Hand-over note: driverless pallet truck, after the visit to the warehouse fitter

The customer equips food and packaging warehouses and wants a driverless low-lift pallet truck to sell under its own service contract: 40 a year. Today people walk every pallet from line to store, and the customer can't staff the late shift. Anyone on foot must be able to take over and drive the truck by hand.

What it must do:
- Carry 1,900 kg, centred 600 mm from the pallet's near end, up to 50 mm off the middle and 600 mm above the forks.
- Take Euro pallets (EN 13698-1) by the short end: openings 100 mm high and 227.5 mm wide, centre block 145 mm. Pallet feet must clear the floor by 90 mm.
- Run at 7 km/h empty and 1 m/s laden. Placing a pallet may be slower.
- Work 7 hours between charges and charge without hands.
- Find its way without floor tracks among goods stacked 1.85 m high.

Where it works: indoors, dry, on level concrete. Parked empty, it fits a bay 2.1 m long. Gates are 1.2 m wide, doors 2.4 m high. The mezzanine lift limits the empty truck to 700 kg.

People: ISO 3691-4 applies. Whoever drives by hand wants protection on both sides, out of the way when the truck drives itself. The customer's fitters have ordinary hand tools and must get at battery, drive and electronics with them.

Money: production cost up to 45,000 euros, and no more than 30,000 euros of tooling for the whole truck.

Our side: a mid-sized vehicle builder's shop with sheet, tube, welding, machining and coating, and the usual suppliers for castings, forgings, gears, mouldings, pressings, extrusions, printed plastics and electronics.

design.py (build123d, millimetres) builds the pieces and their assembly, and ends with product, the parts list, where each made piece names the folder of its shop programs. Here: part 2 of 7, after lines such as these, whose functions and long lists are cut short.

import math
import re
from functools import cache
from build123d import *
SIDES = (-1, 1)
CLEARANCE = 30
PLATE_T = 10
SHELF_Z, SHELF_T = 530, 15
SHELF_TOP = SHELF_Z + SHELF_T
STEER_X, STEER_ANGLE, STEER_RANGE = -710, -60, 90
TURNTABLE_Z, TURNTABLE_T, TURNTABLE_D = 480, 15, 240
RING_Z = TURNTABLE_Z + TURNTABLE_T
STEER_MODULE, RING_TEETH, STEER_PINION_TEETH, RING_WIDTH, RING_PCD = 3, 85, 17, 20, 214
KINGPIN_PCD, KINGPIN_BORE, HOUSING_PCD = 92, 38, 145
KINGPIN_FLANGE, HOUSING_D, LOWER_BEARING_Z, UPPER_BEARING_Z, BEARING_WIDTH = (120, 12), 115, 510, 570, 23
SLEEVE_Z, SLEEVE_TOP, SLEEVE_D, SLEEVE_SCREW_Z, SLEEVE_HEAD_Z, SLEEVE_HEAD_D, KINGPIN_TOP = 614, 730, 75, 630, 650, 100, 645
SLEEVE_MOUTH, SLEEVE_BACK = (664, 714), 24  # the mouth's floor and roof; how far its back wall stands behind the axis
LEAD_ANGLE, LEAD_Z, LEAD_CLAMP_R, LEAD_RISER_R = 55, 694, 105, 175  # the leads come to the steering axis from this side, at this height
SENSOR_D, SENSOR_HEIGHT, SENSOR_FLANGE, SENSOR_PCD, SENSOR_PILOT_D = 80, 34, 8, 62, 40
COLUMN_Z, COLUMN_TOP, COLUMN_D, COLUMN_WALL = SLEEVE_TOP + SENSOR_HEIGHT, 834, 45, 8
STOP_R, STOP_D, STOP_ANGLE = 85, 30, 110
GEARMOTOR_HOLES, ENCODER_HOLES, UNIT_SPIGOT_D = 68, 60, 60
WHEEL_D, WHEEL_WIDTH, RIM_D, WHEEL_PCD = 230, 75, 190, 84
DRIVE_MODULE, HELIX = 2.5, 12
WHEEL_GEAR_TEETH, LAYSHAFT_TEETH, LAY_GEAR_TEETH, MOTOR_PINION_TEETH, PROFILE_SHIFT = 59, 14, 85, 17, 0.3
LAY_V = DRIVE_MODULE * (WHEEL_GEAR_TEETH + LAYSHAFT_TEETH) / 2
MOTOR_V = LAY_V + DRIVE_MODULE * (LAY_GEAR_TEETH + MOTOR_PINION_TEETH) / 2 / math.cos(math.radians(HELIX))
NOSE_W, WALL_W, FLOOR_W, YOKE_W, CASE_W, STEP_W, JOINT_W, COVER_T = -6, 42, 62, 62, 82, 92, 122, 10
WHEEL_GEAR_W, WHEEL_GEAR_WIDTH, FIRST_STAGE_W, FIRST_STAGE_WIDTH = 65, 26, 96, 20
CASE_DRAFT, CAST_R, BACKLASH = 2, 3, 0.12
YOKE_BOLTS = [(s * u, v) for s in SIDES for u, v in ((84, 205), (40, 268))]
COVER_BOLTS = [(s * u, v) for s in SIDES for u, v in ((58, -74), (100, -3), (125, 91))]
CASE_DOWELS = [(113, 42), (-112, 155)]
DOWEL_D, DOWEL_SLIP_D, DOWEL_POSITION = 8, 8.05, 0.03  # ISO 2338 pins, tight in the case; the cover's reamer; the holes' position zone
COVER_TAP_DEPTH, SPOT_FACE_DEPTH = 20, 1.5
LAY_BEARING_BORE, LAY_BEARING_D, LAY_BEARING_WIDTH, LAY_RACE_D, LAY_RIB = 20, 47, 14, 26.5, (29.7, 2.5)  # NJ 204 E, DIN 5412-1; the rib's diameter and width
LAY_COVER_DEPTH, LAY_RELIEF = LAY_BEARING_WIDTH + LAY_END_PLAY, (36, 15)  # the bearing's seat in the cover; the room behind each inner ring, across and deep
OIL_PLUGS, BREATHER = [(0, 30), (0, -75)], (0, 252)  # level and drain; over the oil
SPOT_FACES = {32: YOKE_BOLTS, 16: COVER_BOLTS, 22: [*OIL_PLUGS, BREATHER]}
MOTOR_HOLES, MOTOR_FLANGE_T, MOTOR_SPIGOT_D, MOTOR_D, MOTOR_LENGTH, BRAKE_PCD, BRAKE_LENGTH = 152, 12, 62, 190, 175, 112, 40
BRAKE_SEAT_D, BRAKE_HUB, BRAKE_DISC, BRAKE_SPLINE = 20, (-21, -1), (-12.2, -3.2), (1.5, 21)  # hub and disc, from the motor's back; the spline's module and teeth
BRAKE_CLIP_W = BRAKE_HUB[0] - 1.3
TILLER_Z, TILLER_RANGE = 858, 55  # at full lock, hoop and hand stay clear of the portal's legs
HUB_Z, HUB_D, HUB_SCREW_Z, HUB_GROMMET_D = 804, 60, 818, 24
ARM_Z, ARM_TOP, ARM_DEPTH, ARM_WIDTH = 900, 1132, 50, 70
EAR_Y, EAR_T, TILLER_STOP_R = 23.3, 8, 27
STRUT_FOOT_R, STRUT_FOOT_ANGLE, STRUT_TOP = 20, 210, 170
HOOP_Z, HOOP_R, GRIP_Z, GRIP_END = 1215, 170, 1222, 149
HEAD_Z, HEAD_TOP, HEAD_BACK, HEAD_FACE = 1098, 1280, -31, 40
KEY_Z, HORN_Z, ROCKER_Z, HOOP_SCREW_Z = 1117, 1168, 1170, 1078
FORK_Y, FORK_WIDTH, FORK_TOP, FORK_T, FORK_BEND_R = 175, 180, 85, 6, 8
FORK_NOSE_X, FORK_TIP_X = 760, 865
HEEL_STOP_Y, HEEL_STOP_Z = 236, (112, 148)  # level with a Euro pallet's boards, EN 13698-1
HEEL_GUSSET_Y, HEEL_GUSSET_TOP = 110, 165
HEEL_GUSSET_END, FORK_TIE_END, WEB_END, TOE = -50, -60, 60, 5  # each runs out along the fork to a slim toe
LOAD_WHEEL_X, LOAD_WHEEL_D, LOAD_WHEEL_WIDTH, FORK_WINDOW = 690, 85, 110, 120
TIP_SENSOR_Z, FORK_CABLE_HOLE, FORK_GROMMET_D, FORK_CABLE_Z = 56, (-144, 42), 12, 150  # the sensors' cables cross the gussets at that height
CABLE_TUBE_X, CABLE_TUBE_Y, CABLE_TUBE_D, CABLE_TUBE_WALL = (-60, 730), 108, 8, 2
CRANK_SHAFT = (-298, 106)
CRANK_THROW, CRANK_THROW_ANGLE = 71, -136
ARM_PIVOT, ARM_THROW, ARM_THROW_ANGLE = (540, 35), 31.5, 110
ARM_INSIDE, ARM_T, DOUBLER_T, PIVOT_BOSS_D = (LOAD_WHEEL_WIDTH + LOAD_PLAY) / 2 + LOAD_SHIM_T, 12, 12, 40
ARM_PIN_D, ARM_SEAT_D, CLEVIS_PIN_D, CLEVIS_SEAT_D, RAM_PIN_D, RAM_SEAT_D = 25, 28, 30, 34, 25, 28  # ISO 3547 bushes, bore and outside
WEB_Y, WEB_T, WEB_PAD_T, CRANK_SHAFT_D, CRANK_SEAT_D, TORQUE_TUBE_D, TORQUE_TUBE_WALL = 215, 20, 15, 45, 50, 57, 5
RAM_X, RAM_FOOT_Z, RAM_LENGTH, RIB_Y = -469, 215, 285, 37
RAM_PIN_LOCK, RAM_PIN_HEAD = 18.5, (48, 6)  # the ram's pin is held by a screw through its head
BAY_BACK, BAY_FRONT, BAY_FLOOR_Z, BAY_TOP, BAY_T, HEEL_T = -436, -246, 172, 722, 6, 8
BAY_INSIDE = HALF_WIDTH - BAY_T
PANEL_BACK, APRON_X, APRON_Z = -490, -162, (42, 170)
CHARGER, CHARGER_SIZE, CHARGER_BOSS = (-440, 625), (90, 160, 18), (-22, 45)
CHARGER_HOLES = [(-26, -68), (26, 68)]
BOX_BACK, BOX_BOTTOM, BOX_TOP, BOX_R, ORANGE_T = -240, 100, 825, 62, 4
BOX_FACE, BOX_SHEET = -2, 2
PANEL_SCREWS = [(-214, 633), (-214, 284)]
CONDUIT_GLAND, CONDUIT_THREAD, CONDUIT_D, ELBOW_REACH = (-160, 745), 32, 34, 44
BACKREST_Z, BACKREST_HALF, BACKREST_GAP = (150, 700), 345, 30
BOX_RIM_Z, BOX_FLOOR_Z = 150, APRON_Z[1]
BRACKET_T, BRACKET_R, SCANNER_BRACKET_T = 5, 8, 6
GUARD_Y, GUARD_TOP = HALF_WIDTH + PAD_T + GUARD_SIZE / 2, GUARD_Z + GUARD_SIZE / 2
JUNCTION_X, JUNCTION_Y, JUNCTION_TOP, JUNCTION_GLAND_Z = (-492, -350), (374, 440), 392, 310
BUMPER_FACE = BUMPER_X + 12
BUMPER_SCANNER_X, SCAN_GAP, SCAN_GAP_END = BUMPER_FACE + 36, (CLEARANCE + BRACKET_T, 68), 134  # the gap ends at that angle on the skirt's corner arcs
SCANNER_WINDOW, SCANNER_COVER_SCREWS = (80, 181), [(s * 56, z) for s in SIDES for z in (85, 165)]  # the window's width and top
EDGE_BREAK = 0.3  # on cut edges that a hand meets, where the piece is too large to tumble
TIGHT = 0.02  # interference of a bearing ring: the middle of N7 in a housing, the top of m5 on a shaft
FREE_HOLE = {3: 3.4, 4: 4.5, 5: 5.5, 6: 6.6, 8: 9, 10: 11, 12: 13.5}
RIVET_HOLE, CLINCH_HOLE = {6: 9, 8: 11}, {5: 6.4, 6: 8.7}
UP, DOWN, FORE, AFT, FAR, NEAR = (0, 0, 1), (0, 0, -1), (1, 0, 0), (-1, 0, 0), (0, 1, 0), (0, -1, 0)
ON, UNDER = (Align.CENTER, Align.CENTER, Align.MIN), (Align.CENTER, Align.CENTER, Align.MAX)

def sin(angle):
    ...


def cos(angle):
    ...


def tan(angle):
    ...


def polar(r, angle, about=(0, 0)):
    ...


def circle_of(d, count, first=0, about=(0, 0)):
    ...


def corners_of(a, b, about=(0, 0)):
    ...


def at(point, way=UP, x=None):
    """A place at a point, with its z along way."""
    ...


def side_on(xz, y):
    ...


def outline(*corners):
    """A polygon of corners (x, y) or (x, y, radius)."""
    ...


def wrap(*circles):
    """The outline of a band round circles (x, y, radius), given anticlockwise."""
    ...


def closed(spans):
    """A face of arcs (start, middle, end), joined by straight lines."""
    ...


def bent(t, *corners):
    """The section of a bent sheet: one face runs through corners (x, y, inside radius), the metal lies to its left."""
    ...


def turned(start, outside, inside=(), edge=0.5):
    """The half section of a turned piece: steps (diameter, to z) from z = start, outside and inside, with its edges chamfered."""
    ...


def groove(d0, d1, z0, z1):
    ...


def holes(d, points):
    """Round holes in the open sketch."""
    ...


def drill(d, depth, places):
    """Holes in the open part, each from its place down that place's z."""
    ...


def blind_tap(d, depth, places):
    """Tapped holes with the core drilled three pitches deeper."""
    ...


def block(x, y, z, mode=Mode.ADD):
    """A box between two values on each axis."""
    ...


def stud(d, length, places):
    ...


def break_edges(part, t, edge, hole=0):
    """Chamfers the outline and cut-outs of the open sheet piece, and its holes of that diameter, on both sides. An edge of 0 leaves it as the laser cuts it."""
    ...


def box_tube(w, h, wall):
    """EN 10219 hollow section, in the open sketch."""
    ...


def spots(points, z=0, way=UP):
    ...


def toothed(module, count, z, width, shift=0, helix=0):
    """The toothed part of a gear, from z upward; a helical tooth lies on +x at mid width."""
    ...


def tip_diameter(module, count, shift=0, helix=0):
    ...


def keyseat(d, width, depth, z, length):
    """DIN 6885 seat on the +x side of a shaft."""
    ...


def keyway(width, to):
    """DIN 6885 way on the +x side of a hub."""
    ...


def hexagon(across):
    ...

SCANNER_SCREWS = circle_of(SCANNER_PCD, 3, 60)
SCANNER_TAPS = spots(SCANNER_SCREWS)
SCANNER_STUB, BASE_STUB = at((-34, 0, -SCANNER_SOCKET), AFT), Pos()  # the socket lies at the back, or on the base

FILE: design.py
@cache
def make_scanner_shelf():
    """Welded behind the cover."""
    cover, half = BUMPER_SCANNER_X - BUMPER_FACE, SCANNER_WINDOW[0] / 2 - 7
    with BuildPart() as part:
        with BuildSketch():
            add(outline((cover, -half), (cover, half), (-half, half, 12), (-half, -half, 12)))
            holes(FREE_HOLE[5], SCANNER_SCREWS)
            holes(20, [(0, 0)])
        extrude(amount=SCANNER_BRACKET_T)
    return part.part


@cache
def make_scanner(on_base=False):
    """Bought 270 degree lidar, hung upside down from its base at z = 0."""
    with BuildPart() as part:
        with BuildSketch():
            RectangleRounded(68, 68, 12)
        extrude(amount=-55)
        chamfer(part.edges().group_by(Axis.Z)[0], 3)
        drill(5, 12, SCANNER_TAPS)
        stud(12, 10, [BASE_STUB if on_base else SCANNER_STUB])
    return part.part


@cache
def make_scanner_optics():
    with BuildPart() as part:
        revolve(Plane.XZ * outline((0, -55), (26, -55), (32, -80), (32, -88, 3), (0, -88)), Axis.Z)
    return part.part


@cache
def make_scanner_plug():
    """Moulded M12 plug, IEC 61076-2-101."""
    with BuildPart() as part:
        revolve(turned(0, [(15, 14), (13, 36), (9, 45)], [(12, 8.5), (0, 45)]), Axis.Z)
    return part.part


JUNCTION_MIDDLE = sum(JUNCTION_X) / 2
JUNCTION_SCREWS = [(x, z) for x in (JUNCTION_X[0] + 16, JUNCTION_X[1] - 16) for z in (GUARD_TOP + 30, JUNCTION_TOP - 25)]
WALL_GEAR = {"Terminal block": ((104, 44, 34), (JUNCTION_MIDDLE, 240)), "Portal switch": ((56, 50, 30), (JUNCTION_X[0] + 48, 345))}  # body; place in the junction box
CHEEK_TERMINALS = (-790, 450)


def wall_holes(name):
    return [(0, s * (WALL_GEAR[name][0][1] / 2 + 6)) for s in SIDES]


JUNCTION_NUTS = [(x, z + v) for name, (_, (x, z)) in WALL_GEAR.items() for _, v in wall_holes(name)]


@cache
def make_junction_box():
    """Stands on the far guard."""
    (back, front), (inner, outer), t = JUNCTION_X, JUNCTION_Y, 3
    with BuildPart() as part:
        extrude(Plane.XY.offset(GUARD_TOP) * bent(t, (back + 26, outer), (back, outer, t), (back, inner, t), (front, inner, t), (front, outer, t), (front - 26, outer)), JUNCTION_TOP - GUARD_TOP)
        drill(CLINCH_HOLE[6], t, [at(side_on(p, outer), FAR) for p in JUNCTION_SCREWS])
        drill(CLINCH_HOLE[5], t, [at(side_on(p, inner), NEAR) for p in JUNCTION_NUTS])
        drill(CONDUIT_THREAD + 0.5, t, [at((front, GUARD_Y, JUNCTION_GLAND_Z), FORE)])
    return part.part


@cache
def make_junction_cover():
    (back, front), (inner, outer), t = JUNCTION_X, JUNCTION_Y, BOX_SHEET
    with BuildPart() as part:
        extrude(Plane.YZ.offset(back) * bent(t, (inner, JUNCTION_TOP + t), (outer, JUNCTION_TOP + t, t), (outer, GUARD_TOP)), front - back)
        drill(FREE_HOLE[6], t, [at(side_on(p, outer + t), FAR) for p in JUNCTION_SCREWS])
    return part.part


@cache
def make_wall_gear(name):
    """A bought terminal block or switch on its foot.."""
    wide, high, deep = WALL_GEAR[name][0]
    with BuildPart() as part:
        with BuildSketch():
            RectangleRounded(24, high + 24, 4)
            holes(FREE_HOLE[5], wall_holes(name))
        extrude(amount=3)
        block((-wide / 2, wide / 2), (-high / 2, high / 2), (0, deep))
        chamfer(part.edges().filter_by(Axis.X).group_by(Axis.Z)[-1], 4)
    return part.part


# ---------------------------------------------------------------- steering
STEER = Pos(STEER_X, 0, 0) * Rot(0, 0, STEER_ANGLE)
AXLE = STEER * at((0, 0, WHEEL_D / 2), FAR, AFT)
YOKE_TOP = TURNTABLE_Z - WHEEL_D / 2
MOTOR_SCREWS = corners_of(MOTOR_HOLES, MOTOR_HOLES, (0, MOTOR_V))
PINION_Z, PINION_HUB = RING_Z - 1, (RING_WIDTH + 2, RING_WIDTH + 14)


@cache
def make_turntable():
    with BuildPart() as part:
        with BuildSketch():
            Circle(TURNTABLE_D / 2)
            holes(56.3, [(0, 0)])
            holes(FREE_HOLE[10], circle_of(KINGPIN_PCD, 6))
            holes(8, circle_of(RING_PCD, 6))
        extrude(amount=TURNTABLE_T)
    return part.part


@cache
def make_yoke():
    """Hangs from the turntable, with the motor on one face and the gear case on the other."""
    with BuildPart() as part:
        with BuildSketch():
            add(outline((-100, 132, 20), (100, 132, 20), (100, 290), (85, YOKE_TOP), (-85, YOKE_TOP), (-100, 290)))
            holes(MOTOR_SPIGOT_D + 0.3, [(0, MOTOR_V)])
            holes(12, YOKE_BOLTS)
            holes(8, MOTOR_SCREWS)
        extrude(amount=CASE_W - YOKE_W)
    return part.part


@cache
def make_yoke_gusset():
    with BuildPart() as part:
        extrude(Plane.YZ * outline((0, 0), (-130, 0), (-130, -10), (-12, -50), (0, -50)), PLATE_T / 2, both=True)
    return part.part


KINGPIN_RELIEF, KINGPIN_THREAD_END, PILOT_PLAY, AXLE_RELIEF = (95, 99), 111, 0.06, (82, 84.5)
AXLE_PILOT_D, AXLE_HEXAGON, AXLE_HEXAGON_W, AXLE_END = 33, 28, 67, 94
AXLE_SPACER, AXLE_WASHER_W = (NOSE_W + 26, FLOOR_W - 18), WHEEL_GEAR_W + WHEEL_GEAR_WIDTH - 6
TAB_WASHER_T, TAB_SLOT_WIDTH, TAB_SLOT_DEPTH, TAB_SLOT_LENGTH = 1.25, 5, 2.5, 23  # DIN 5406 MB5; the slot's middle lies at the axle's end
LAY_SEAT_D, LAY_SHRINK, LAY_KEY_W, LAY_KEY_LENGTH = 28, 0.03, FIRST_STAGE_W + 12, 22


@cache
def make_kingpin():
    """Hollow, for the motor leads, and threaded M60 x 2; its flange centres the ring gear. Origin on the turntable's top."""
    z, (flange, thick) = RING_Z, KINGPIN_FLANGE
    with BuildPart() as part:
        revolve(turned(-10, [(56, 0), (flange - PILOT_PLAY, thick), (68, LOWER_BEARING_Z - z), (60 + TIGHT, KINGPIN_RELIEF[0]), (60, KINGPIN_THREAD_END), (54.95, KINGPIN_TOP - z)], [(KINGPIN_BORE, KINGPIN_TOP - z)], 1), Axis.Z)
        groove(57, 61, *KINGPIN_RELIEF)
        drill(10, thick, spots(circle_of(KINGPIN_PCD, 6), thick))
        drill(8, 10, [at((0, s * 27.5, SLEEVE_SCREW_Z - z), (0, s, 0)) for s in SIDES])
    return part.part


@cache
def make_kingpin_housing():
    """Seats for two 32012 X cups, back to back and packed with grease; origin on the shelf's underside."""
    low, high = LOWER_BEARING_Z - SHELF_Z, UPPER_BEARING_Z - SHELF_Z
    top = high + BEARING_WIDTH + 3
    with BuildPart() as part:
        revolve(turned(low, [(HOUSING_D, -12), (170, 0), (HOUSING_D - 0.05, top)], [(95 - TIGHT, low + BEARING_WIDTH), (85, high), (95 - TIGHT, top)]), Axis.Z)
        drill(10, 12, spots(circle_of(HOUSING_PCD, 6, 30)))
    return part.part


@cache
def make_dust_cap():
    with BuildPart() as part:
        revolve(turned(-8, [(122, 15)], [(HOUSING_D - 0.13, 0), (100, 12), (56, 15)]), Axis.Z)
    return part.part


@cache
def make_ring_gear():
    with BuildPart() as part:
        revolve(turned(0, [(tip_diameter(STEER_MODULE, RING_TEETH), RING_WIDTH)], [KINGPIN_FLANGE, (190, RING_WIDTH)], 0), Axis.Z)
        add(toothed(STEER_MODULE, RING_TEETH, -1, RING_WIDTH + 2), mode=Mode.INTERSECT)
        drill(FREE_HOLE[8], RING_WIDTH, spots(circle_of(RING_PCD, 6), RING_WIDTH))
    return part.part


@cache
def make_ring_pinion(bore):
    """A pinion for the ring gear, with a set screw in its hub."""
    with BuildPart() as part:
        add(toothed(STEER_MODULE, STEER_PINION_TEETH, 0, PINION_HUB[0]))
        stud(36, PINION_HUB[1], [Pos()])
        drill(bore, PINION_HUB[1], [Pos(0, 0, PINION_HUB[1])])
        drill(6, 18, [at((-18, 0, sum(PINION_HUB) / 2), AFT)])
        if bore > 10:
            keyway(6, bore / 2 + 2.8)
    return part.part


def make_steering_pinion():
    return make_ring_pinion(19)


def make_encoder_pinion():
    return make_ring_pinion(10)


@cache
def make_flanged_unit(square, pitch, screw, shaft, steps):
    """The case of the steering gearmotor or of the encoder, on its flange."""
    with BuildPart() as part:
        with BuildSketch():
            RectangleRounded(square, square, 6)
            holes(FREE_HOLE[screw], corners_of(pitch, pitch))
        extrude(amount=8)
        revolve(turned(-6, [(UNIT_SPIGOT_D - 0.03, 0), *steps], [(shaft + 0.1, 30), (0, steps[-1][1])], 0), Axis.Z)
        drill(shaft + 0.1, 8, [Pos(0, 0, 8)])
    return part.part


def make_steering_motor():
    return make_flanged_unit(84, GEARMOTOR_HOLES, 6, 19, ((80, 85), (72, 95), (80, 190), (60, 205)))


def make_steering_encoder():
    return make_flanged_unit(72, ENCODER_HOLES, 5, 10, ((58, 48),))


@cache
def make_unit_shaft(d):
    with BuildPart() as part:
        revolve(turned(PINION_Z - SHELF_TOP, [(d, 29.9)]), Axis.Z)
        if d > 10:
            keyseat(d, 6, 3.5, PINION_Z - SHELF_TOP + 17, 28)
        else:  # a flat for the set screw
            block((-d, 1 - d / 2), (-d, d), (PINION_Z - SHELF_TOP, PINION_Z - SHELF_TOP + PINION_HUB[1]), Mode.SUBTRACT)
    return part.part


@cache
def make_column_sleeve():
    """Joins the torque sensor to the kingpin. Its mouth is open to behind the axis, so that it turns from lock to lock round the leads, which stand still. Origin at its foot."""
    top, (floor, roof) = SLEEVE_TOP - SLEEVE_Z, [z - SLEEVE_Z for z in SLEEVE_MOUTH]
    with BuildPart() as part:
        revolve(turned(0, [(SLEEVE_D, SLEEVE_HEAD_Z - SLEEVE_Z), (SLEEVE_HEAD_D, top)], [(55, floor + 2), (SENSOR_PILOT_D, top)]), Axis.Z)
        with Locations(Rot(0, 0, LEAD_ANGLE)):
            block((-SLEEVE_BACK, SLEEVE_HEAD_D), (-SLEEVE_HEAD_D, SLEEVE_HEAD_D), (floor, roof), Mode.SUBTRACT)
        drill(FREE_HOLE[8], 12, [at((0, s * SLEEVE_D / 2, SLEEVE_SCREW_Z - SLEEVE_Z), (0, s, 0)) for s in SIDES])
        blind_tap(6, 10, spots(circle_of(SENSOR_PCD, 6), top))
    return part.part


@cache
def make_kingpin_liner():
    """Bought nylon bushing that keeps the leads off the kingpin's rim, at z = 0."""
    with BuildPart() as part:
        revolve(turned(-20, [(KINGPIN_BORE + 2 * TIGHT, 0), (48, 3)], [(KINGPIN_BORE - 4, 3)], 1), Axis.Z)
    return part.part


# The leads' places in their bundle: diameter, distance from its middle, angle from its top
LEAD_LANES = {"U": (13, 8, 60), "V": (13, 8, -60), "W": (13, 8, 180), "brake": (5, 12.6, 120), "encoder": (5, 12.6, -120), "tiller": (5, 12.6, 0), "switch": (3, 13.6, 22), "torque": (3, 13.6, -22)}


@cache
def make_lead_insert():
    """Bought rubber insert, by which the clamp grips each lead; origin as the clamp's."""
    with BuildPart() as part:
        with BuildSketch(Plane.XZ):
            Circle(16.2)
            for d, r, angle in LEAD_LANES.values():
                holes(d, [polar(r, angle)])
        extrude(amount=15, both=True)
    return part.part


SENSOR_TAPS = spots(circle_of(SENSOR_PCD, 6, 30), SENSOR_HEIGHT)


@cache
def make_torque_sensor():
    """Bought. It reads the hand's pull on the tiller, and the steering drive follows it. Origin on its lower flange's face."""
    top = SENSOR_HEIGHT
    with BuildPart() as part:
        revolve(turned(-3, [(SENSOR_PILOT_D - 0.05, 0), (SENSOR_D, SENSOR_FLANGE), (46, top - SENSOR_FLANGE), (SENSOR_D, top), (COLUMN_D - 2 * COLUMN_WALL - 0.4, top + 3)], [(22, top + 3)]), Axis.Z)
        drill(FREE_HOLE[6], SENSOR_FLANGE, spots(circle_of(SENSOR_PCD, 6), SENSOR_FLANGE))
        drill(11, SENSOR_FLANGE, spots(circle_of(SENSOR_PCD, 6), top))
        drill(6, SENSOR_FLANGE, SENSOR_TAPS)
    return part.part


@cache
def make_column_flange():
    with BuildPart() as part:
        with BuildSketch():
            Circle(SENSOR_D / 2 + 2)
            holes(COLUMN_D + 0.3, [(0, 0)])
            holes(FREE_HOLE[6], circle_of(SENSOR_PCD, 6, 30))
        extrude(amount=SENSOR_FLANGE)
    return part.part


@cache
def make_stop_lug():
    """Meets a steering stop 2.5 degrees past the controller's limit."""
    with BuildPart() as part:
        with BuildSketch():
            add(outline((0, -24), (0, 24), (-STOP_R - 10, 8, 3), (-STOP_R - 10, -8, 3)))
            holes(SLEEVE_D, [(0, 0)])
        extrude(amount=PLATE_T)
    return part.part


@cache
def make_column():
    with BuildPart() as part:
        revolve(turned(0, [(COLUMN_D, COLUMN_TOP - COLUMN_Z - 6)], [(COLUMN_D - 2 * COLUMN_WALL, COLUMN_TOP - COLUMN_Z - 6)], 0), Axis.Z)
        drill(8, COLUMN_WALL + 2, [at((s * COLUMN_D / 2, 0, HUB_SCREW_Z - COLUMN_Z), (s, 0, 0)) for s in SIDES])
    return part.part


# ---------------------------------------------------------------- drive unit
CASE_OUTSIDE = ((0, 0, 89), (0, LAY_V, 123), (0, MOTOR_V, 52))
CASE_INSIDE = ((0, 0, 83), (0, LAY_V, 116), (0, MOTOR_V, 45))
CASE_BOSSES = [(p, 14) for p in YOKE_BOLTS] + [(p, 11) for p in COVER_BOLTS + CASE_DOWELS]
CASE_BACK_W, COVER_BOSS_W = CASE_W + 2, JOINT_W + 21


def egg(circles, grow=0):
    """The band round three circles on the v axis."""
    low, middle, high = [(u, v, r + grow) for u, v, r in circles]
    return wrap(low, middle, high, middle)


def drafted(face, w0, w1):
    """A cast form that narrows from w0 to w1."""
    extrude(Pos(0, 0, w0) * (face if w1 > w0 else -face), abs(w1 - w0), taper=CASE_DRAFT)


def cast_boss(point, r, w0, w1):
    with Locations(*spots([point], w0, UP if w1 > w0 else DOWN)):
        Cone(r, r - abs(w1 - w0) * tan(CASE_DRAFT), abs(w1 - w0), align=ON)


def ear(point, r):
    """A bolt's boss, blended into the wall behind it."""
    root = Vector(*point) + (Vector(0, LAY_V) - Vector(*point)).normalized() * 26
    return wrap((*point, r), (root.X, root.Y, r + 7))


@cache
def gear_case_core(stock=0, seat=0):
    """The room for the gears; seat is the length of the core's print."""
    with BuildPart() as part:
        top, rise = JOINT_W + stock, stock * tan(CASE_DRAFT)
        drafted(egg(CASE_INSIDE, rise), top, STEP_W)
        fillet(part.edges().group_by(Axis.Z)[0], CAST_R)
        drafted(wrap((0, 0, 81.8), (0, LAY_V, 27.5)), STEP_W + CAST_R + 1, FLOOR_W)
        fillet(part.edges().group_by(Axis.Z)[0], CAST_R)
        if seat:
            drafted(egg(CASE_INSIDE, rise), top, top + seat)
    return part.part


@cache
def gear_case_casting(stock=0):
    """The case as it leaves the sand, with stock on its three machined faces."""
    with BuildPart() as part:
        top, rise = JOINT_W + stock, stock * tan(CASE_DRAFT)
        drafted(egg(CASE_OUTSIDE, rise), top, CASE_BACK_W)
        drafted(wrap((0, MOTOR_V, 48), (-60, 175, 14), (60, 175, 14)), CASE_BACK_W, CASE_W - stock)
        drafted(wrap((0, 0, 87), (0, LAY_V, 34)), CASE_BACK_W + 1, WALL_W)
        cast_boss((0, 0), 43, WALL_W, NOSE_W - stock)
        fillet(part.edges().filter_by_position(Axis.Z, WALL_W - 0.1, WALL_W + 0.1).filter_by(lambda e: e.is_closed), CAST_R)
        for point, r in CASE_BOSSES:
            drafted(ear(point, r + rise), top, CASE_W - stock if point in YOKE_BOLTS else CASE_BACK_W)
        add(gear_case_core(stock), mode=Mode.SUBTRACT)
    return part.part


@cache
def make_gear_case():
    with BuildPart() as part:
        add(gear_case_casting())
        drill(62 - TIGHT, 18, [Pos(0, 0, FLOOR_W)])  # 32007 cup
        drill(62 - TIGHT, 26, [at((0, 0, NOSE_W), DOWN)])  # shaft seal and 32007 cup
        drill(54, FLOOR_W, [Pos(0, 0, FLOOR_W)])
        drill(LAY_BEARING_D - TIGHT, LAY_BEARING_WIDTH, [Pos(0, LAY_V, FLOOR_W)])  # NJ 204
        drill(*LAY_RELIEF, [Pos(0, LAY_V, FLOOR_W)])
        drill(MOTOR_SPIGOT_D, 20, [Pos(0, MOTOR_V, STEP_W)])
        drill(FREE_HOLE[12], 50, spots(YOKE_BOLTS, JOINT_W))
        drill(8, COVER_TAP_DEPTH, spots(COVER_BOLTS, JOINT_W))
        drill(6.8, 50, spots(COVER_BOLTS, JOINT_W))
        drill(DOWEL_D, 12, spots(CASE_DOWELS, JOINT_W))
        drill(DOWEL_D - 0.2, 13, spots(CASE_DOWELS, JOINT_W))
    return part.part


@cache
def gear_cover_casting(stock=0):
    with BuildPart() as part:
        low, rise = JOINT_W - stock, stock * tan(CASE_DRAFT)
        drafted(egg(CASE_OUTSIDE, rise), low, JOINT_W + COVER_T)
        for point, r in CASE_BOSSES:
            drafted(ear(point, r + rise), low, JOINT_W + COVER_T)
        cast_boss((0, LAY_V), 44, JOINT_W + COVER_T, COVER_BOSS_W)
        fillet(part.edges().filter_by_position(Axis.Z, JOINT_W + COVER_T - 0.1, JOINT_W + COVER_T + 0.1).filter_by(lambda e: e.is_closed), CAST_R)
    return part.part


@cache
def make_gear_cover():
    """Closes the oil bath. Its joint, the screws through it and the motor's spigot get liquid sealant."""
    with BuildPart() as part:
        add(gear_cover_casting())
        drill(LAY_BEARING_D - TIGHT, LAY_COVER_DEPTH, spots([(0, LAY_V)], JOINT_W, DOWN))  # NJ 204
        drill(*LAY_RELIEF, spots([(0, LAY_V)], JOINT_W, DOWN))
        for d, points in ((FREE_HOLE[12], YOKE_BOLTS), (FREE_HOLE[8], COVER_BOLTS), (DOWEL_SLIP_D, CASE_DOWELS), (10, [*OIL_PLUGS, BREATHER])):
            drill(d, COVER_T, spots(points, JOINT_W, DOWN))
        for d, points in SPOT_FACES.items():
            drill(d, SPOT_FACE_DEPTH, spots(points, JOINT_W + COVER_T))
    return part.part


@cache
def make_breather():
    """Bought vent plug with a sintered filter."""
    with BuildPart() as part:
        revolve(turned(-8, [(10, 0), (12, 8), (16, 14)], [(4, 9), (0, 14)]), Axis.Z)
        extrude(hexagon(14), 5)
        drill(4, 5, [Pos(0, 0, 5)])
    return part.part


@cache
def make_wheel_axle():
    """The gear sits on its pilot and drives it by the hexagon; threaded M25 x 1.5, with a slot for the tab washer."""
    with BuildPart() as part:
        revolve(turned(-30, [(49.95, -20), (110, -8), (42, 2), (35 + TIGHT, FLOOR_W - 1), (AXLE_PILOT_D - 0.02, AXLE_RELIEF[0]), (25, AXLE_END)]), Axis.Z)
        keyseat(25, TAB_SLOT_WIDTH, TAB_SLOT_DEPTH, AXLE_END, TAB_SLOT_LENGTH)
        groove(22.8, 26, *AXLE_RELIEF)
        drill(10, 12, spots(circle_of(WHEEL_PCD, 5), -8))
        with BuildSketch(Plane.XY.offset(AXLE_HEXAGON_W)):
            Circle(20)
            add(hexagon(AXLE_HEXAGON - 0.05), mode=Mode.SUBTRACT)
        extrude(amount=20, mode=Mode.SUBTRACT)
    return part.part


@cache
def make_axle_spacer():
    """Its length sets the bearings' play, so that the nut, at 100 Nm, clamps the gear and both cones against the axle's shoulder."""
    start, end = AXLE_SPACER
    with BuildPart() as part:
        revolve(turned(0, [(42, end - start)], [(35.2, end - start)]), Axis.Z)
    return part.part


@cache
def make_tab_washer():
    """DIN 5406 MB5: its tongue lies in the axle's slot, and one of its 13 tabs is bent into the nut."""
    with BuildPart() as part:
        with BuildSketch():
            Circle(16)
            with PolarLocations(18, 12, 180 + 360 / 13, 360 * 12 / 13):
                Rectangle(6, 4.8)
            holes(25.1, [(0, 0)])
            with Locations((12.5, 0), (-16.3, 0)):
                Rectangle(4, TAB_SLOT_WIDTH - 0.1)
        extrude(amount=TAB_WASHER_T)
        block((-18.3, TAB_WASHER_T - 18.3), (-2.45, 2.45), (0, 5))
    return part.part


@cache
def make_wheel_gear():
    top = WHEEL_GEAR_W + WHEEL_GEAR_WIDTH
    with BuildPart() as part:
        add(toothed(DRIVE_MODULE, WHEEL_GEAR_TEETH, WHEEL_GEAR_W, WHEEL_GEAR_WIDTH, -PROFILE_SHIFT))
        stud(43, 4, [Pos(0, 0, FLOOR_W)])
        extrude(hexagon(AXLE_HEXAGON), top, mode=Mode.SUBTRACT)
        drill(AXLE_PILOT_D, 10, [Pos(0, 0, AXLE_HEXAGON_W + 1)])
        drill(60, 6, [Pos(0, 0, top)])
    return part.part


@cache
def make_layshaft():
    """The gear is shrunk on: that grip alone passes 360 Nm against 119 at the peak, and the key backs it up."""
    with BuildPart() as part:
        revolve(turned(FLOOR_W - LAY_BEARING_WIDTH, [(20.01, FLOOR_W), (27, FIRST_STAGE_W), (LAY_SEAT_D + LAY_SHRINK, JOINT_W - 2), (20.01, JOINT_W + LAY_BEARING_WIDTH)]), Axis.Z)
        add(toothed(DRIVE_MODULE, LAYSHAFT_TEETH, WHEEL_GEAR_W - 1, FIRST_STAGE_W - WHEEL_GEAR_W + 1, PROFILE_SHIFT))
        keyseat(LAY_SEAT_D, 8, 4, LAY_KEY_W, LAY_KEY_LENGTH)
    return part.part


@cache
def make_lay_bearing_inner():
    """The loose ring of a cylindrical roller bearing: its rib stands on z = 0, and its other end leads the rollers on."""
    with BuildPart() as part:
        revolve(turned(0, [LAY_RIB, (LAY_RACE_D, LAY_BEARING_WIDTH)], [(LAY_BEARING_BORE, LAY_BEARING_WIDTH)], 0.6), Axis.Z)
    return part.part


@cache
def make_lay_bearing_outer():
    rib, cage_d = LAY_RIB[1], LAY_RELIEF[0]
    with BuildPart() as part:
        revolve(turned(0, [(LAY_BEARING_D, LAY_BEARING_WIDTH)], [(cage_d, rib), (LAY_RACE_D + 0.04, LAY_BEARING_WIDTH - rib), (cage_d, LAY_BEARING_WIDTH)], 0.6), Axis.Z)
    return part.part


@cache
def make_lay_gear():
    with BuildPart() as part:
        add(toothed(DRIVE_MODULE, LAY_GEAR_TEETH, 0, FIRST_STAGE_WIDTH, helix=HELIX))
        stud(48, JOINT_W - 2 - FIRST_STAGE_W - FIRST_STAGE_WIDTH, [Pos(0, 0, FIRST_STAGE_WIDTH)])
        drill(LAY_SEAT_D, 40, [Pos(0, 0, 30)])
        keyway(8, LAY_SEAT_D / 2 + 3.3)
    return part.part


@cache
def make_motor_pinion():
    with BuildPart() as part:
        add(toothed(DRIVE_MODULE, MOTOR_PINION_TEETH, 0, FIRST_STAGE_WIDTH, helix=-HELIX))
        drill(20, 40, [Pos(0, 0, 30)])
        keyway(6, 12.8)
    return part.part


@cache
def make_wheel_hub():
    half = WHEEL_WIDTH / 2
    with BuildPart() as part:
        revolve(turned(-half, [(RIM_D + 0.09, half)], [(166, -34), (50, -20), (166, half)], 1), Axis.Z)
        drill(FREE_HOLE[10], 14, spots(circle_of(WHEEL_PCD, 5), -20))
    return part.part


@cache
def make_drive_tyre():
    with BuildPart() as part:
        revolve(turned(-WHEEL_WIDTH / 2, [(WHEEL_D, WHEEL_WIDTH / 2)], [(RIM_D + 8, WHEEL_WIDTH / 2)], 3), Axis.Z)
    return part.part


BRAKE_TAPS = spots(circle_of(BRAKE_PCD, 3, 90), -MOTOR_LENGTH, DOWN)
ENCODER_TAPS = spots([(-32, 0), (32, 0)], -BRAKE_LENGTH, DOWN)


@cache
def make_traction_motor():
    """Bought motor: stator and shields, with the terminal board on top; origin on its flange."""
    back = -MOTOR_LENGTH
    with BuildPart() as part:
        with BuildSketch():
            RectangleRounded(MOTOR_HOLES + 28, MOTOR_HOLES + 28, 14)
            holes(FREE_HOLE[8], corners_of(MOTOR_HOLES, MOTOR_HOLES))
            holes(MOTOR_SPIGOT_D, [(0, 0)])
        extrude(amount=-MOTOR_FLANGE_T)
        revolve(turned(back, [(MOTOR_D, back + 25), (MOTOR_D - 14, -25), (MOTOR_D, 0), (MOTOR_SPIGOT_D, STEP_W - YOKE_W)],
                       [(25.1, back + 25), (101, -25), (25.1, STEP_W - YOKE_W)], 1), Axis.Z)
        block((-42, 42), (80, 104), (-YOKE_W - 20, -YOKE_W + 20))
        stud(10, 10, [at((u, 104, -YOKE_W), FAR) for u in (-26, 0, 26)])
        drill(6, 14, BRAKE_TAPS)
    return part.part


@cache
def make_traction_rotor():
    back, seat = -MOTOR_LENGTH, FIRST_STAGE_W - YOKE_W
    with BuildPart() as part:
        revolve(turned(back - BRAKE_LENGTH - 14, [(10, back + BRAKE_CLIP_W - 4), (BRAKE_SEAT_D, back + BRAKE_HUB[1]), (25, back + 25.1), (100, -25.1), (25, seat), (20, seat + 19.5), (17, seat + 25)], edge=0), Axis.Z)
        keyseat(20, 6, 3.5, seat + 16, 30)
        keyseat(BRAKE_SEAT_D, 6, 3.5, back + sum(BRAKE_HUB) / 2, 18)
        groove(BRAKE_SEAT_D - 1, BRAKE_SEAT_D + 1, back + BRAKE_CLIP_W, back + BRAKE_HUB[0])  # DIN 471
    return part.part


@cache
def make_brake():
    """Bought spring-applied brake: magnet body, armature and friction flange, released; origin on the motor's back."""
    low, high = BRAKE_DISC
    with BuildPart() as part:
        revolve(turned(-BRAKE_LENGTH, [(130, 0)], [(44, low - 0.1), (98, high + 0.1), (60, 0)], 1), Axis.Z)
        drill(FREE_HOLE[6], BRAKE_LENGTH, spots(circle_of(BRAKE_PCD, 3, 90)))
        drill(4, 10, ENCODER_TAPS)
    return part.part


@cache
def make_brake_hub():
    """The brake's splined hub: keyed on the rotor, between its shoulder and a circlip. Origin as the brake's."""
    low, high = BRAKE_HUB
    with BuildPart() as part:
        add(toothed(*BRAKE_SPLINE, low, high - low))
        drill(BRAKE_SEAT_D, BRAKE_LENGTH, [Pos()])
        keyway(6, BRAKE_SEAT_D / 2 + 2.8)
    return part.part


@cache
def make_brake_disc():
    """The brake's lined disc, which floats on the hub's spline. Origin as the brake's."""
    low, high = BRAKE_DISC
    with BuildPart() as part:
        revolve(turned(low, [(95, high)]), Axis.Z)
        add(toothed(*BRAKE_SPLINE, low, high - low, shift=0.04), mode=Mode.SUBTRACT)
    return part.part


@cache
def make_motor_encoder():
    with BuildPart() as part:
        with BuildSketch():
            SlotOverall(76, 16)
            holes(FREE_HOLE[4], [(-32, 0), (32, 0)])
        extrude(amount=-3)
        Cylinder(25, 18, align=UNDER)
        drill(10.2, 15, [Pos()])
    return part.part


# ---------------------------------------------------------------- tiller
STRUT_FOOT = polar(STRUT_FOOT_R, STRUT_FOOT_ANGLE)
STRUT_LENGTH = math.dist(STRUT_FOOT, (0, STRUT_TOP))
TILLER_SENSOR, BRAKE_WINDOW = [polar(28, angle) for angle in (150, 150 - TILLER_RANGE)]
HEAD_SCREW_Y, SWITCH_PANEL = 16, 4


@cache
def make_tiller_hub():
    """Caps the column."""
    high, z = COLUMN_TOP - HUB_Z, HUB_SCREW_Z - HUB_Z
    with BuildPart() as part:
        revolve(turned(0, [(HUB_D, high)], [(COLUMN_D + 0.1, high - 6), (HUB_GROMMET_D, high)]), Axis.Z)
        drill(FREE_HOLE[8], 9, [at((s * HUB_D / 2, 0, z), (s, 0, 0)) for s in SIDES])
        drill(5, 9, [at((0, s * HUB_D / 2, z), (0, s, 0)) for s in SIDES])
    return part.part


@cache
def make_tiller_ear():
    """The ends of its slot stop the tiller."""
    foot, r = COLUMN_TOP - TILLER_Z, TILLER_STOP_R
    def arc(radius, a, b, about=(0, 0)):
        return [Vector(*polar(radius, a + f * (b - a), about)) for f in (0, 0.5, 1)]
    with BuildPart() as part:
        with BuildSketch(Plane.XZ):
            Circle(39)
            with Locations((0, foot - 20)):
                Rectangle(80, 40, mode=Mode.SUBTRACT)
            holes(18, [(0, 0)])
            holes(8, [STRUT_FOOT, TILLER_SENSOR])
            first, last = 0.3, TILLER_RANGE - 0.3
            add(closed([arc(r + 4.15, first, last), arc(4.15, last, last + 180, polar(r, last)), arc(r - 4.15, last, first), arc(4.15, first + 180, first + 360, polar(r, first))]), mode=Mode.SUBTRACT)
        extrude(amount=EAR_T / 2, both=True)
    return part.part


@cache
def make_tiller_lug():
    """Covers the brake switch, except upright and, by its window, right down."""
    top = ARM_Z - TILLER_Z
    with BuildPart() as part:
        with BuildSketch(Plane.XZ):
            add(wrap((0, 0, 18), (TILLER_STOP_R, 0, 10), (19, top, 0), (-19, top, 0)))
            holes(16, [(0, 0)])
            holes(8, [(TILLER_STOP_R, 0)])
            holes(11, [BRAKE_WINDOW])
        extrude(amount=3, both=True)
    return part.part

@cache
def make_tiller_arm():
    """Origin at its foot."""
    with BuildPart() as part:
        with BuildSketch():
            box_tube(ARM_DEPTH, ARM_WIDTH, 3)
        extrude(amount=ARM_TOP - ARM_Z)
        drill(8, ARM_WIDTH, [at((0, ARM_WIDTH / 2, TILLER_Z + STRUT_TOP - ARM_Z), FAR)])
        drill(RIVET_HOLE[6], 3, [at((-ARM_DEPTH / 2, s * HEAD_SCREW_Y, z - ARM_Z), AFT) for s in SIDES for z in (HOOP_SCREW_Z, KEY_Z)])
    return part.part


@cache
def make_tiller_shield():
    """Closes the gap between arm and dome; origin at the pivot."""
    with BuildPart() as part:
        extrude(Plane.XZ * bent(2, (ARM_DEPTH / 2, 95), (ARM_DEPTH / 2, 75, 2), (38, 14)), 27.5, both=True)
    return part.part


@cache
def make_gas_spring():
    """Origin at its upper eye.."""
    with BuildPart() as part:
        revolve(turned(-80, [(19, -8)], [(8.1, -14), (0, -8)], 0), Axis.Z)
        extrude(Plane.XZ * wrap((0, 0, 8), (0, -6, 7)), 4, both=True)
        drill(8.1, 10, [at((0, 5, 0), FAR)])
    return part.part


@cache
def make_gas_spring_rod():
    """Origin at its lower eye.."""
    with BuildPart() as part:
        stud(8, STRUT_LENGTH - 70, [Pos(0, 0, 6)])
        stud(15, 8, [at((0, -4, 0), FAR)])
        drill(8.1, 10, [at((0, 5, 0), FAR)])
    return part.part


@cache
def make_tiller_dome():
    """Slides over the tiller's pivot from the front; origin at the hub's foot."""
    z, gap = HUB_SCREW_Z - HUB_Z, ARM_WIDTH / 2 + 2
    with BuildPart() as part:
        revolve(Plane.XZ * outline((0, 4), (56, 4, 2), (56, 74, 22), (0, 74)), Axis.Z)
        extrude(outline((-60, -gap), (38, -gap), (41, -28), (41, 28), (38, gap), (-60, gap)), 80, mode=Mode.SUBTRACT)
        for s in SIDES:
            block((-10, 10), (s * HUB_D / 2, s * gap), (z - 8, z + 8))
            drill(FREE_HOLE[5], 29, [at((0, s * 58, z), (0, s, 0))])
            drill(10.5, 14, [at((0, s * 58, z), (0, s, 0))])
    return part.part


def arm_socket(z0, z1):
    x, y = ARM_DEPTH / 2, ARM_WIDTH / 2 + 0.3
    extrude(Plane.XY.offset(z0) * outline((-x, -y, 5), (x + 0.6, -y, 5), (x + 0.6, y, 5), (-x, y, 5)), z1 - z0, mode=Mode.SUBTRACT)


@cache
def make_tiller_hoop():
    """The white hand guard; origin on the steering axis at the hoop's centre."""
    sections = []
    for k in range(-7, 8):
        a = 14 * k
        outer, inner = Vector(0, HOOP_R * sin(a), -HOOP_R * cos(a)), Vector(0, (GRIP_END - 3) * sin(a), -112 * cos(a))
        half, thick = (outer - inner).length / 2, 16 + 19 * cos(a * 0.9) ** 2
        corners = [(x * thick, y * half, 0.75 * min(half, thick)) for x, y in ((-1, -1), (1, -1), (1, 1), (-1, 1))]
        sections.append(Plane((outer + inner) / 2, x_dir=FORE, z_dir=Vector(FORE).cross(outer - inner)) * outline(*corners))
    with BuildPart() as part:
        loft(sections)
        arm_socket(-HOOP_R - 5, 0)
        block((-50, 50), (-39, 39), (HEAD_Z - HOOP_Z, 0), Mode.SUBTRACT)
        block((-50, 50), (-GRIP_END, GRIP_END), (GRIP_Z - HOOP_Z - 16, 50), Mode.SUBTRACT)
        for s in SIDES:
            for start, spot in ((at((0, s * 180, GRIP_Z - HOOP_Z), (0, s, 0)), 180 - GRIP_END - 13), (at((-45, s * HEAD_SCREW_Y, HOOP_SCREW_Z - HOOP_Z), AFT), 45 + HEAD_BACK)):
                drill(FREE_HOLE[6], 35, [start])
                drill(13, spot, [start])
    return part.part


HEAD_SWITCHES = [(16, 15, at((HEAD_FACE, 0, KEY_Z - HEAD_Z), FORE)), (16, 15, at((HEAD_FACE, 0, HORN_Z - HEAD_Z), FORE)), (16, 12, Pos(4, 0, HEAD_TOP - HEAD_Z)),
                 *[(12, 20, at((4, s * 38.5, ROCKER_Z - HEAD_Z), (0, s, 0))) for s in SIDES]]


@cache
def make_tiller_head():
    """Holds the switches and the grips; origin at its foot."""
    top, grip = HEAD_TOP - HEAD_Z, GRIP_Z - HEAD_Z
    with BuildPart() as part:
        extrude(Plane.YZ.offset(HEAD_BACK) * outline((-38.5, 0), (38.5, 0), (38.5, 86, 20), (26, 100, 10), (26, top), (-26, top), (-26, 100, 10), (-38.5, 86, 20)), HEAD_FACE - HEAD_BACK)
        fillet([e for face in part.faces().filter_by(Axis.X) for e in face.edges() if 1 < e.center().Z < top - 1], 5)
        arm_socket(0, ARM_TOP - HEAD_Z + 1)
        block((-25, 25), (-19, 19), (0, top - 12), Mode.SUBTRACT)
        block((25, 33), (-5, 5), (KEY_Z - HEAD_Z, ARM_TOP + 16 - HEAD_Z), Mode.SUBTRACT)  # way for the key switch's leads
        drill(16.3, 60, [at((0, 30, grip), FAR)])
        block((0, 16), (-30, 30), (grip - 3, grip + 3), Mode.SUBTRACT)  # way for the thumb wheels' leads
        with Locations((HEAD_FACE, 0, top - 30)), Locations(*[(0, 0, 8 * k) for k in range(-2, 3)]):  # ribbed face under the belly button
            Box(2, 40, 3, mode=Mode.SUBTRACT)
        drill(FREE_HOLE[6], 8, [at((HEAD_BACK, s * HEAD_SCREW_Y, KEY_Z - HEAD_Z), AFT) for s in SIDES])
        for d, depth, place in HEAD_SWITCHES:
            drill(d + 0.2, depth, [place])
            drill(d + 3, depth - SWITCH_PANEL, [place * Pos(0, 0, -SWITCH_PANEL)])
    return part.part


@cache
def make_grip():
    """Origin at its outer end."""
    inner = 26 - GRIP_END
    with BuildPart() as part:
        revolve(turned(inner - 7, [(16, inner), (20 + 2 * TIGHT, inner + 33), (27, 0)]), Axis.Z)
        blind_tap(6, 18, [Pos()])
    return part.part


@cache
def make_thumb_wheel():
    with BuildPart() as part:
        revolve(turned(0, [(32, 6), (40, 26), (32, 32)], [(20, 32)], 2), Axis.Z)
        drill(8, 22, spots(circle_of(44, 8), 27))  # flutes for the thumb
    return part.part


@cache
def make_switch(shape):
    """A bought switch of the tiller head: its face on z = 0, its body and two snap wings below."""
    with BuildPart() as part:
        if shape == "horn":
            extrude(outline((-36, -30, 14), (36, -30, 14), (36, -2, 18), (20, 12, 5), (20, 30, 8), (-20, 30, 8), (-20, 12, 5), (-36, -2, 18)), 12)
            fillet(part.edges().group_by(Axis.Z)[-1], 4)
            with BuildSketch(Plane.XY.offset(12)):
                with Locations((0, 11)):
                    SlotOverall(28, 2)
                with Locations((0, -2), (0, -14)):
                    SlotOverall(48, 2)
            extrude(amount=-1, mode=Mode.SUBTRACT)
            with BuildSketch(Plane.XY.offset(12)):  # the raised key over the top crease
                with Locations((0, 19.5)):
                    SlotOverall(30, 12)
            extrude(amount=5)
            fillet(part.edges().group_by(Axis.Z)[-1], 3)
        elif shape == "belly":
            extrude(outline(*[(x, y, 6) for x, y in ((-35, -26), (35, -26), (35, 26), (-35, 26))]), 12)
            fillet(part.edges().group_by(Axis.Z)[-1], 5)
        else:
            revolve(turned(0, [(30 if shape == "key" else 18, 4)], edge=1), Axis.Z)
        if shape == "key":
            block((-1.5, 1.5), (-10, 10), (4, 12))
        r, tip = 6 if shape == "rocker" else 8, -SWITCH_PANEL - 0.1
        Cylinder(r, 14, align=UNDER)
        for s in SIDES:
            block((s * (r - 2.6), s * r), (-2.6, 2.6), (-12, 0), Mode.SUBTRACT)
            extrude(Plane.XZ * outline((s * (r - 1.4), -13), (s * (r - 0.4), -13), (s * (r + 0.5), tip), (s * (r - 0.5), tip)), 2, both=True)
    return part.part


# ---------------------------------------------------------------- forks and battery bay
CRANK_PIN = polar(CRANK_THROW, CRANK_THROW_ANGLE, CRANK_SHAFT)
ARM_PIN = polar(ARM_THROW, ARM_THROW_ANGLE, ARM_PIVOT)
LOAD_AXLE = (LOAD_WHEEL_X, LOAD_WHEEL_D / 2)
ROD_SPAN = math.dist(CRANK_PIN, ARM_PIN)
ROD_WAY = (ARM_PIN[0] - CRANK_PIN[0], 0, ARM_PIN[1] - CRANK_PIN[1])
RAM_TOP = (RAM_X, RAM_FOOT_Z + RAM_LENGTH)
FORK_UNDER, DOUBLER_Y = FORK_TOP - FORK_T, FORK_WIDTH / 2 - FORK_T - DOUBLER_T / 2
NOSE_R = FORK_BEND_R + FORK_T
NOSE_PARTING = FORK_TOP - NOSE_R
KNOCK_OUT_D, KNOCK_OUTS = 6, [(ARM_PIVOT[0], s * DOUBLER_Y) for s in SIDES]
FLOOR_SCREWS = [(s * 200, BOX_FLOOR_Z + 26) for s in SIDES]


@cache
def make_fork(edge=EDGE_BREAK):
    """A pressed channel, with windows over the wheel and the rod's eye, and holes to punch out the pivot's spring pin; origin on the floor under its middle line."""
    half = FORK_WIDTH / 2
    with BuildPart() as part:
        extrude(Plane.YZ.offset(BAY_FRONT) * bent(FORK_T, (half, CLEARANCE), (half, FORK_TOP, FORK_BEND_R), (-half, FORK_TOP, FORK_BEND_R), (-half, CLEARANCE)), FORK_NOSE_X - BAY_FRONT)
        with BuildSketch(Plane.XY.offset(FORK_TOP)):
            with Locations((LOAD_WHEEL_X - 10, 0)):
                RectangleRounded(110, FORK_WINDOW, 14)
            with Locations((ARM_PIVOT[0] - 22, 0)):
                RectangleRounded(120, FORK_WINDOW, 10)
            with Locations(*[(FORK_CABLE_HOLE[0], s * FORK_CABLE_HOLE[1]) for s in SIDES]):
                Circle(FORK_GROMMET_D / 2)
        extrude(amount=-FORK_T, mode=Mode.SUBTRACT)
        x, z = ARM_PIVOT
        extrude(Plane.XZ * wrap((x, z, ARM_PIN_D / 2 + 1), (x, z - 20, ARM_PIN_D / 2 + 1)), half, both=True, mode=Mode.SUBTRACT)
        drill(KNOCK_OUT_D, NOSE_R, spots(KNOCK_OUTS, FORK_TOP))
        break_edges(part, FORK_T, edge)
    return part.part


@cache
def fork_nose_casting():
    """The tapered tip, hollow underneath; origin on the floor under its butt."""
    length, half, parting = FORK_TIP_X - FORK_NOSE_X, FORK_WIDTH / 2, NOSE_PARTING
    def shape(inset):
        return outline((-20, inset - half), (14, inset - half, 60 - inset), (length - inset, inset * 0.6 - 44, 56 - inset), (length - inset, 44 - inset * 0.6, 56 - inset), (14, half - inset, 60 - inset), (-20, half - inset))
    with BuildPart() as part:
        extrude(Plane.XY.offset(parting) * shape(0), NOSE_R + 0.5, taper=CASE_DRAFT)
        split(bisect_by=Plane.XY.offset(FORK_TOP), keep=Keep.BOTTOM)
        fillet(part.edges().group_by(Axis.Z)[-1].filter_by(lambda e: e.center().X > -15), NOSE_R - 1)
        extrude(-(Plane.XY.offset(parting) * shape(0)), parting - CLEARANCE, taper=CASE_DRAFT)
        hollow = extrude(Plane.XY.offset(CLEARANCE) * shape(8), parting - CLEARANCE, taper=CASE_DRAFT, mode=Mode.PRIVATE).solid()
        add(hollow.fillet(4, hollow.edges().group_by(Axis.Z)[-1].filter_by(lambda e: e.center().X > -15)), mode=Mode.SUBTRACT)
        extrude(Plane.XZ * outline((20, CLEARANCE), (length + 5, CLEARANCE), (length + 5, CLEARANCE + 14)), half, both=True, mode=Mode.SUBTRACT)
        extrude(Plane.XZ * outline((0, parting), (50 * tan(CASE_DRAFT), parting + 50), (-50, parting + 50), (-50, parting - 50), (50 * tan(CASE_DRAFT), parting - 50)), half + 5, both=True, mode=Mode.SUBTRACT)
    return part.part


@cache
def make_fork_nose():
    with BuildPart() as part:
        add(fork_nose_casting())
        drill(12, 14, [at((FORK_TIP_X - FORK_NOSE_X, 0, TIP_SENSOR_Z), FORE)])
    return part.part


@cache
def make_doubler(edge=EDGE_BREAK):
    """Lines the fork's wall beside the windows and carries the arm's pivot, at the origin.."""
    top, low, foot = FORK_UNDER - FORK_BEND_R - ARM_PIVOT[1], CLEARANCE + 4 - ARM_PIVOT[1], -PIVOT_BOSS_D / 2
    with BuildPart() as part:
        with BuildSketch(Plane.XZ):
            add(outline((-140, 10), (-44, low, 20), (-18, foot, 14), (18, foot, 14), (44, low, 20), (205, low), (205, top), (-140, top)))
            holes(ARM_PIN_D, [(0, 0)])
        extrude(amount=DOUBLER_T / 2, both=True)
        drill(5, 60, [at((0, 0, foot), DOWN)])
        break_edges(part, DOUBLER_T, edge)
    return part.part


@cache
def make_pivot_boss():
    """Welded inside a doubler, so that the pivot is borne right up to the arm's bush.."""
    with BuildPart() as part:
        revolve(turned(0, [(PIVOT_BOSS_D, ARM_T)], [(ARM_PIN_D, ARM_T)], 0), Axis.Z)
    return part.part


@cache
def make_cable_tube():
    """Stitch-welded under a fork's top, it keeps the tip sensor's cable off the floor, the rod and the wheel arm."""
    with BuildPart() as part:
        with BuildSketch(Plane.YZ):
            Circle(CABLE_TUBE_D / 2)
            holes(CABLE_TUBE_D - 2 * CABLE_TUBE_WALL, [(0, 0)])
        extrude(amount=CABLE_TUBE_X[1] - CABLE_TUBE_X[0])
    return part.part


@cache
def make_heel_web(edge=EDGE_BREAK):
    """Carries the crank shaft, and runs out under the fork's top.."""
    with BuildPart() as part:
        with BuildSketch(Plane.XZ):
            add(outline((BAY_BACK, BAY_FLOOR_Z), (BAY_BACK, 145), (-330, 62, 30), (-230, 34, 60), (WEB_END, FORK_UNDER - TOE), (WEB_END, FORK_UNDER), (BAY_FRONT, FORK_UNDER), (BAY_FRONT, BAY_FLOOR_Z)))
            holes(CRANK_SHAFT_D, [CRANK_SHAFT])
        extrude(amount=WEB_T / 2, both=True)
        drill(8, 40, [at((BAY_FRONT, 0, CRANK_SHAFT[1]), FORE)])
        break_edges(part, WEB_T, edge)
    return part.part


@cache
def make_web_pad():
    """Welded inside a heel web along its top and ends, so that the crank shaft is borne right up to its bush."""
    with BuildPart() as part:
        with BuildSketch(Plane.XZ):
            add(outline((-45, -28, 28), (38, -28, 28), (38, 42, 20), (-45, 42, 20)))
            holes(CRANK_SHAFT_D, [(0, 0)])
        extrude(amount=WEB_PAD_T / 2, both=True)
    return part.part


@cache
def make_heel_wall(edge=EDGE_BREAK):
    """Stands on the forks between battery and electronics."""
    half = [(BAY_INSIDE - BAY_T, FORK_TOP), (BAY_INSIDE - BAY_T, APRON_Z[1]), (BAY_INSIDE, APRON_Z[1]), (BAY_INSIDE, BOX_TOP - 4)]
    with BuildPart() as part:
        with BuildSketch(Plane.YZ):
            add(outline(*half, *[(-y, z) for y, z in half[::-1]]))
            holes(8, FLOOR_SCREWS)
            holes(12, [(s * WEB_Y, CRANK_SHAFT[1]) for s in SIDES])
        extrude(amount=HEEL_T)
        break_edges(part, HEEL_T, edge)
    return part.part


@cache
def make_heel_stop():
    """Stands on a fork and stops the pallet level with the backrest, clear of the box and its scanner.."""
    wall, face, (low, high) = BAY_FRONT + HEEL_T, BOX_FACE + BACKREST_GAP + 3, HEEL_STOP_Z
    with BuildPart() as part:
        extrude(Plane.XZ * outline((wall, FORK_TOP), (-110, FORK_TOP), (-90, low, 20), (face, low, 4), (face, high, 4), (-20, high), (wall, BOX_FLOOR_Z - 8)), WEB_T / 2, both=True)
    return part.part


@cache
def make_heel_gusset():
    """Braces a fork's inner wall against the heel wall, under the box's floor.."""
    wall = BAY_FRONT + HEEL_T
    with BuildPart() as part:
        with BuildSketch(Plane.XZ):
            add(outline((wall, FORK_TOP), (HEEL_GUSSET_END, FORK_TOP), (HEEL_GUSSET_END, FORK_TOP + TOE), (wall + 25, HEEL_GUSSET_TOP, 20), (wall, HEEL_GUSSET_TOP)))
        extrude(amount=PLATE_T / 2, both=True)
    return part.part


@cache
def make_fork_tie():
    """Lies on both forks between their gussets, so that they neither splay nor twist.."""
    half, hollow = HEEL_GUSSET_Y - PLATE_T / 2, 45
    side = [(BAY_FRONT + HEEL_T, half), (FORK_TIE_END, half), (FORK_TIE_END, half - TOE), (FORK_TIE_END - hollow, half - hollow, 40)]
    with BuildPart() as part:
        with BuildSketch():
            add(outline(*side, *[(x, -y, *radius) for x, y, *radius in side[::-1]]))
        extrude(amount=FORK_T)
    return part.part


@cache
def make_bay_wall():
    """The bay's back wall; origin on its back face."""
    with BuildPart() as part:
        block((0, BAY_T), (-BAY_INSIDE, BAY_INSIDE), (BAY_FLOOR_Z, BAY_TOP))
    return part.part


@cache
def make_bay_floor():
    with BuildPart() as part:
        with BuildSketch():
            Rectangle(BAY_FRONT - BAY_BACK - BAY_T, 2 * BAY_INSIDE)
            holes(20, [(0, 0)])
        extrude(amount=BAY_T)
    return part.part


@cache
def make_bay_side(far=False, edge=EDGE_BREAK):
    """With a hole for the crane hook. The far one takes the charging contacts and has a notch for the ram's pin"""
    with BuildPart() as part:
        with BuildSketch(Plane.XZ):
            add(outline((PANEL_BACK, 148, 5), (-196, 148, 5), (-196, BAY_TOP, 5), (PANEL_BACK, BAY_TOP, 5)))
            holes(28, [(-366, 690)])
            holes(6, PANEL_SCREWS)
            if far:
                add(wrap((*RAM_TOP, RAM_PIN_HEAD[0] / 2 + 2), (PANEL_BACK - 10, RAM_TOP[1], RAM_PIN_HEAD[0] / 2 + 2)), mode=Mode.SUBTRACT)
                holes(6, [(CHARGER[0] + x, CHARGER[1] + z) for x, z in CHARGER_HOLES])
                holes(32, [(CHARGER[0] + CHARGER_BOSS[0], CHARGER[1] + CHARGER_BOSS[1])])
        extrude(amount=BAY_T / 2, both=True)
        break_edges(part, BAY_T, edge)
    return part.part


def make_far_bay_side(edge=EDGE_BREAK):
    return make_bay_side(True, edge)
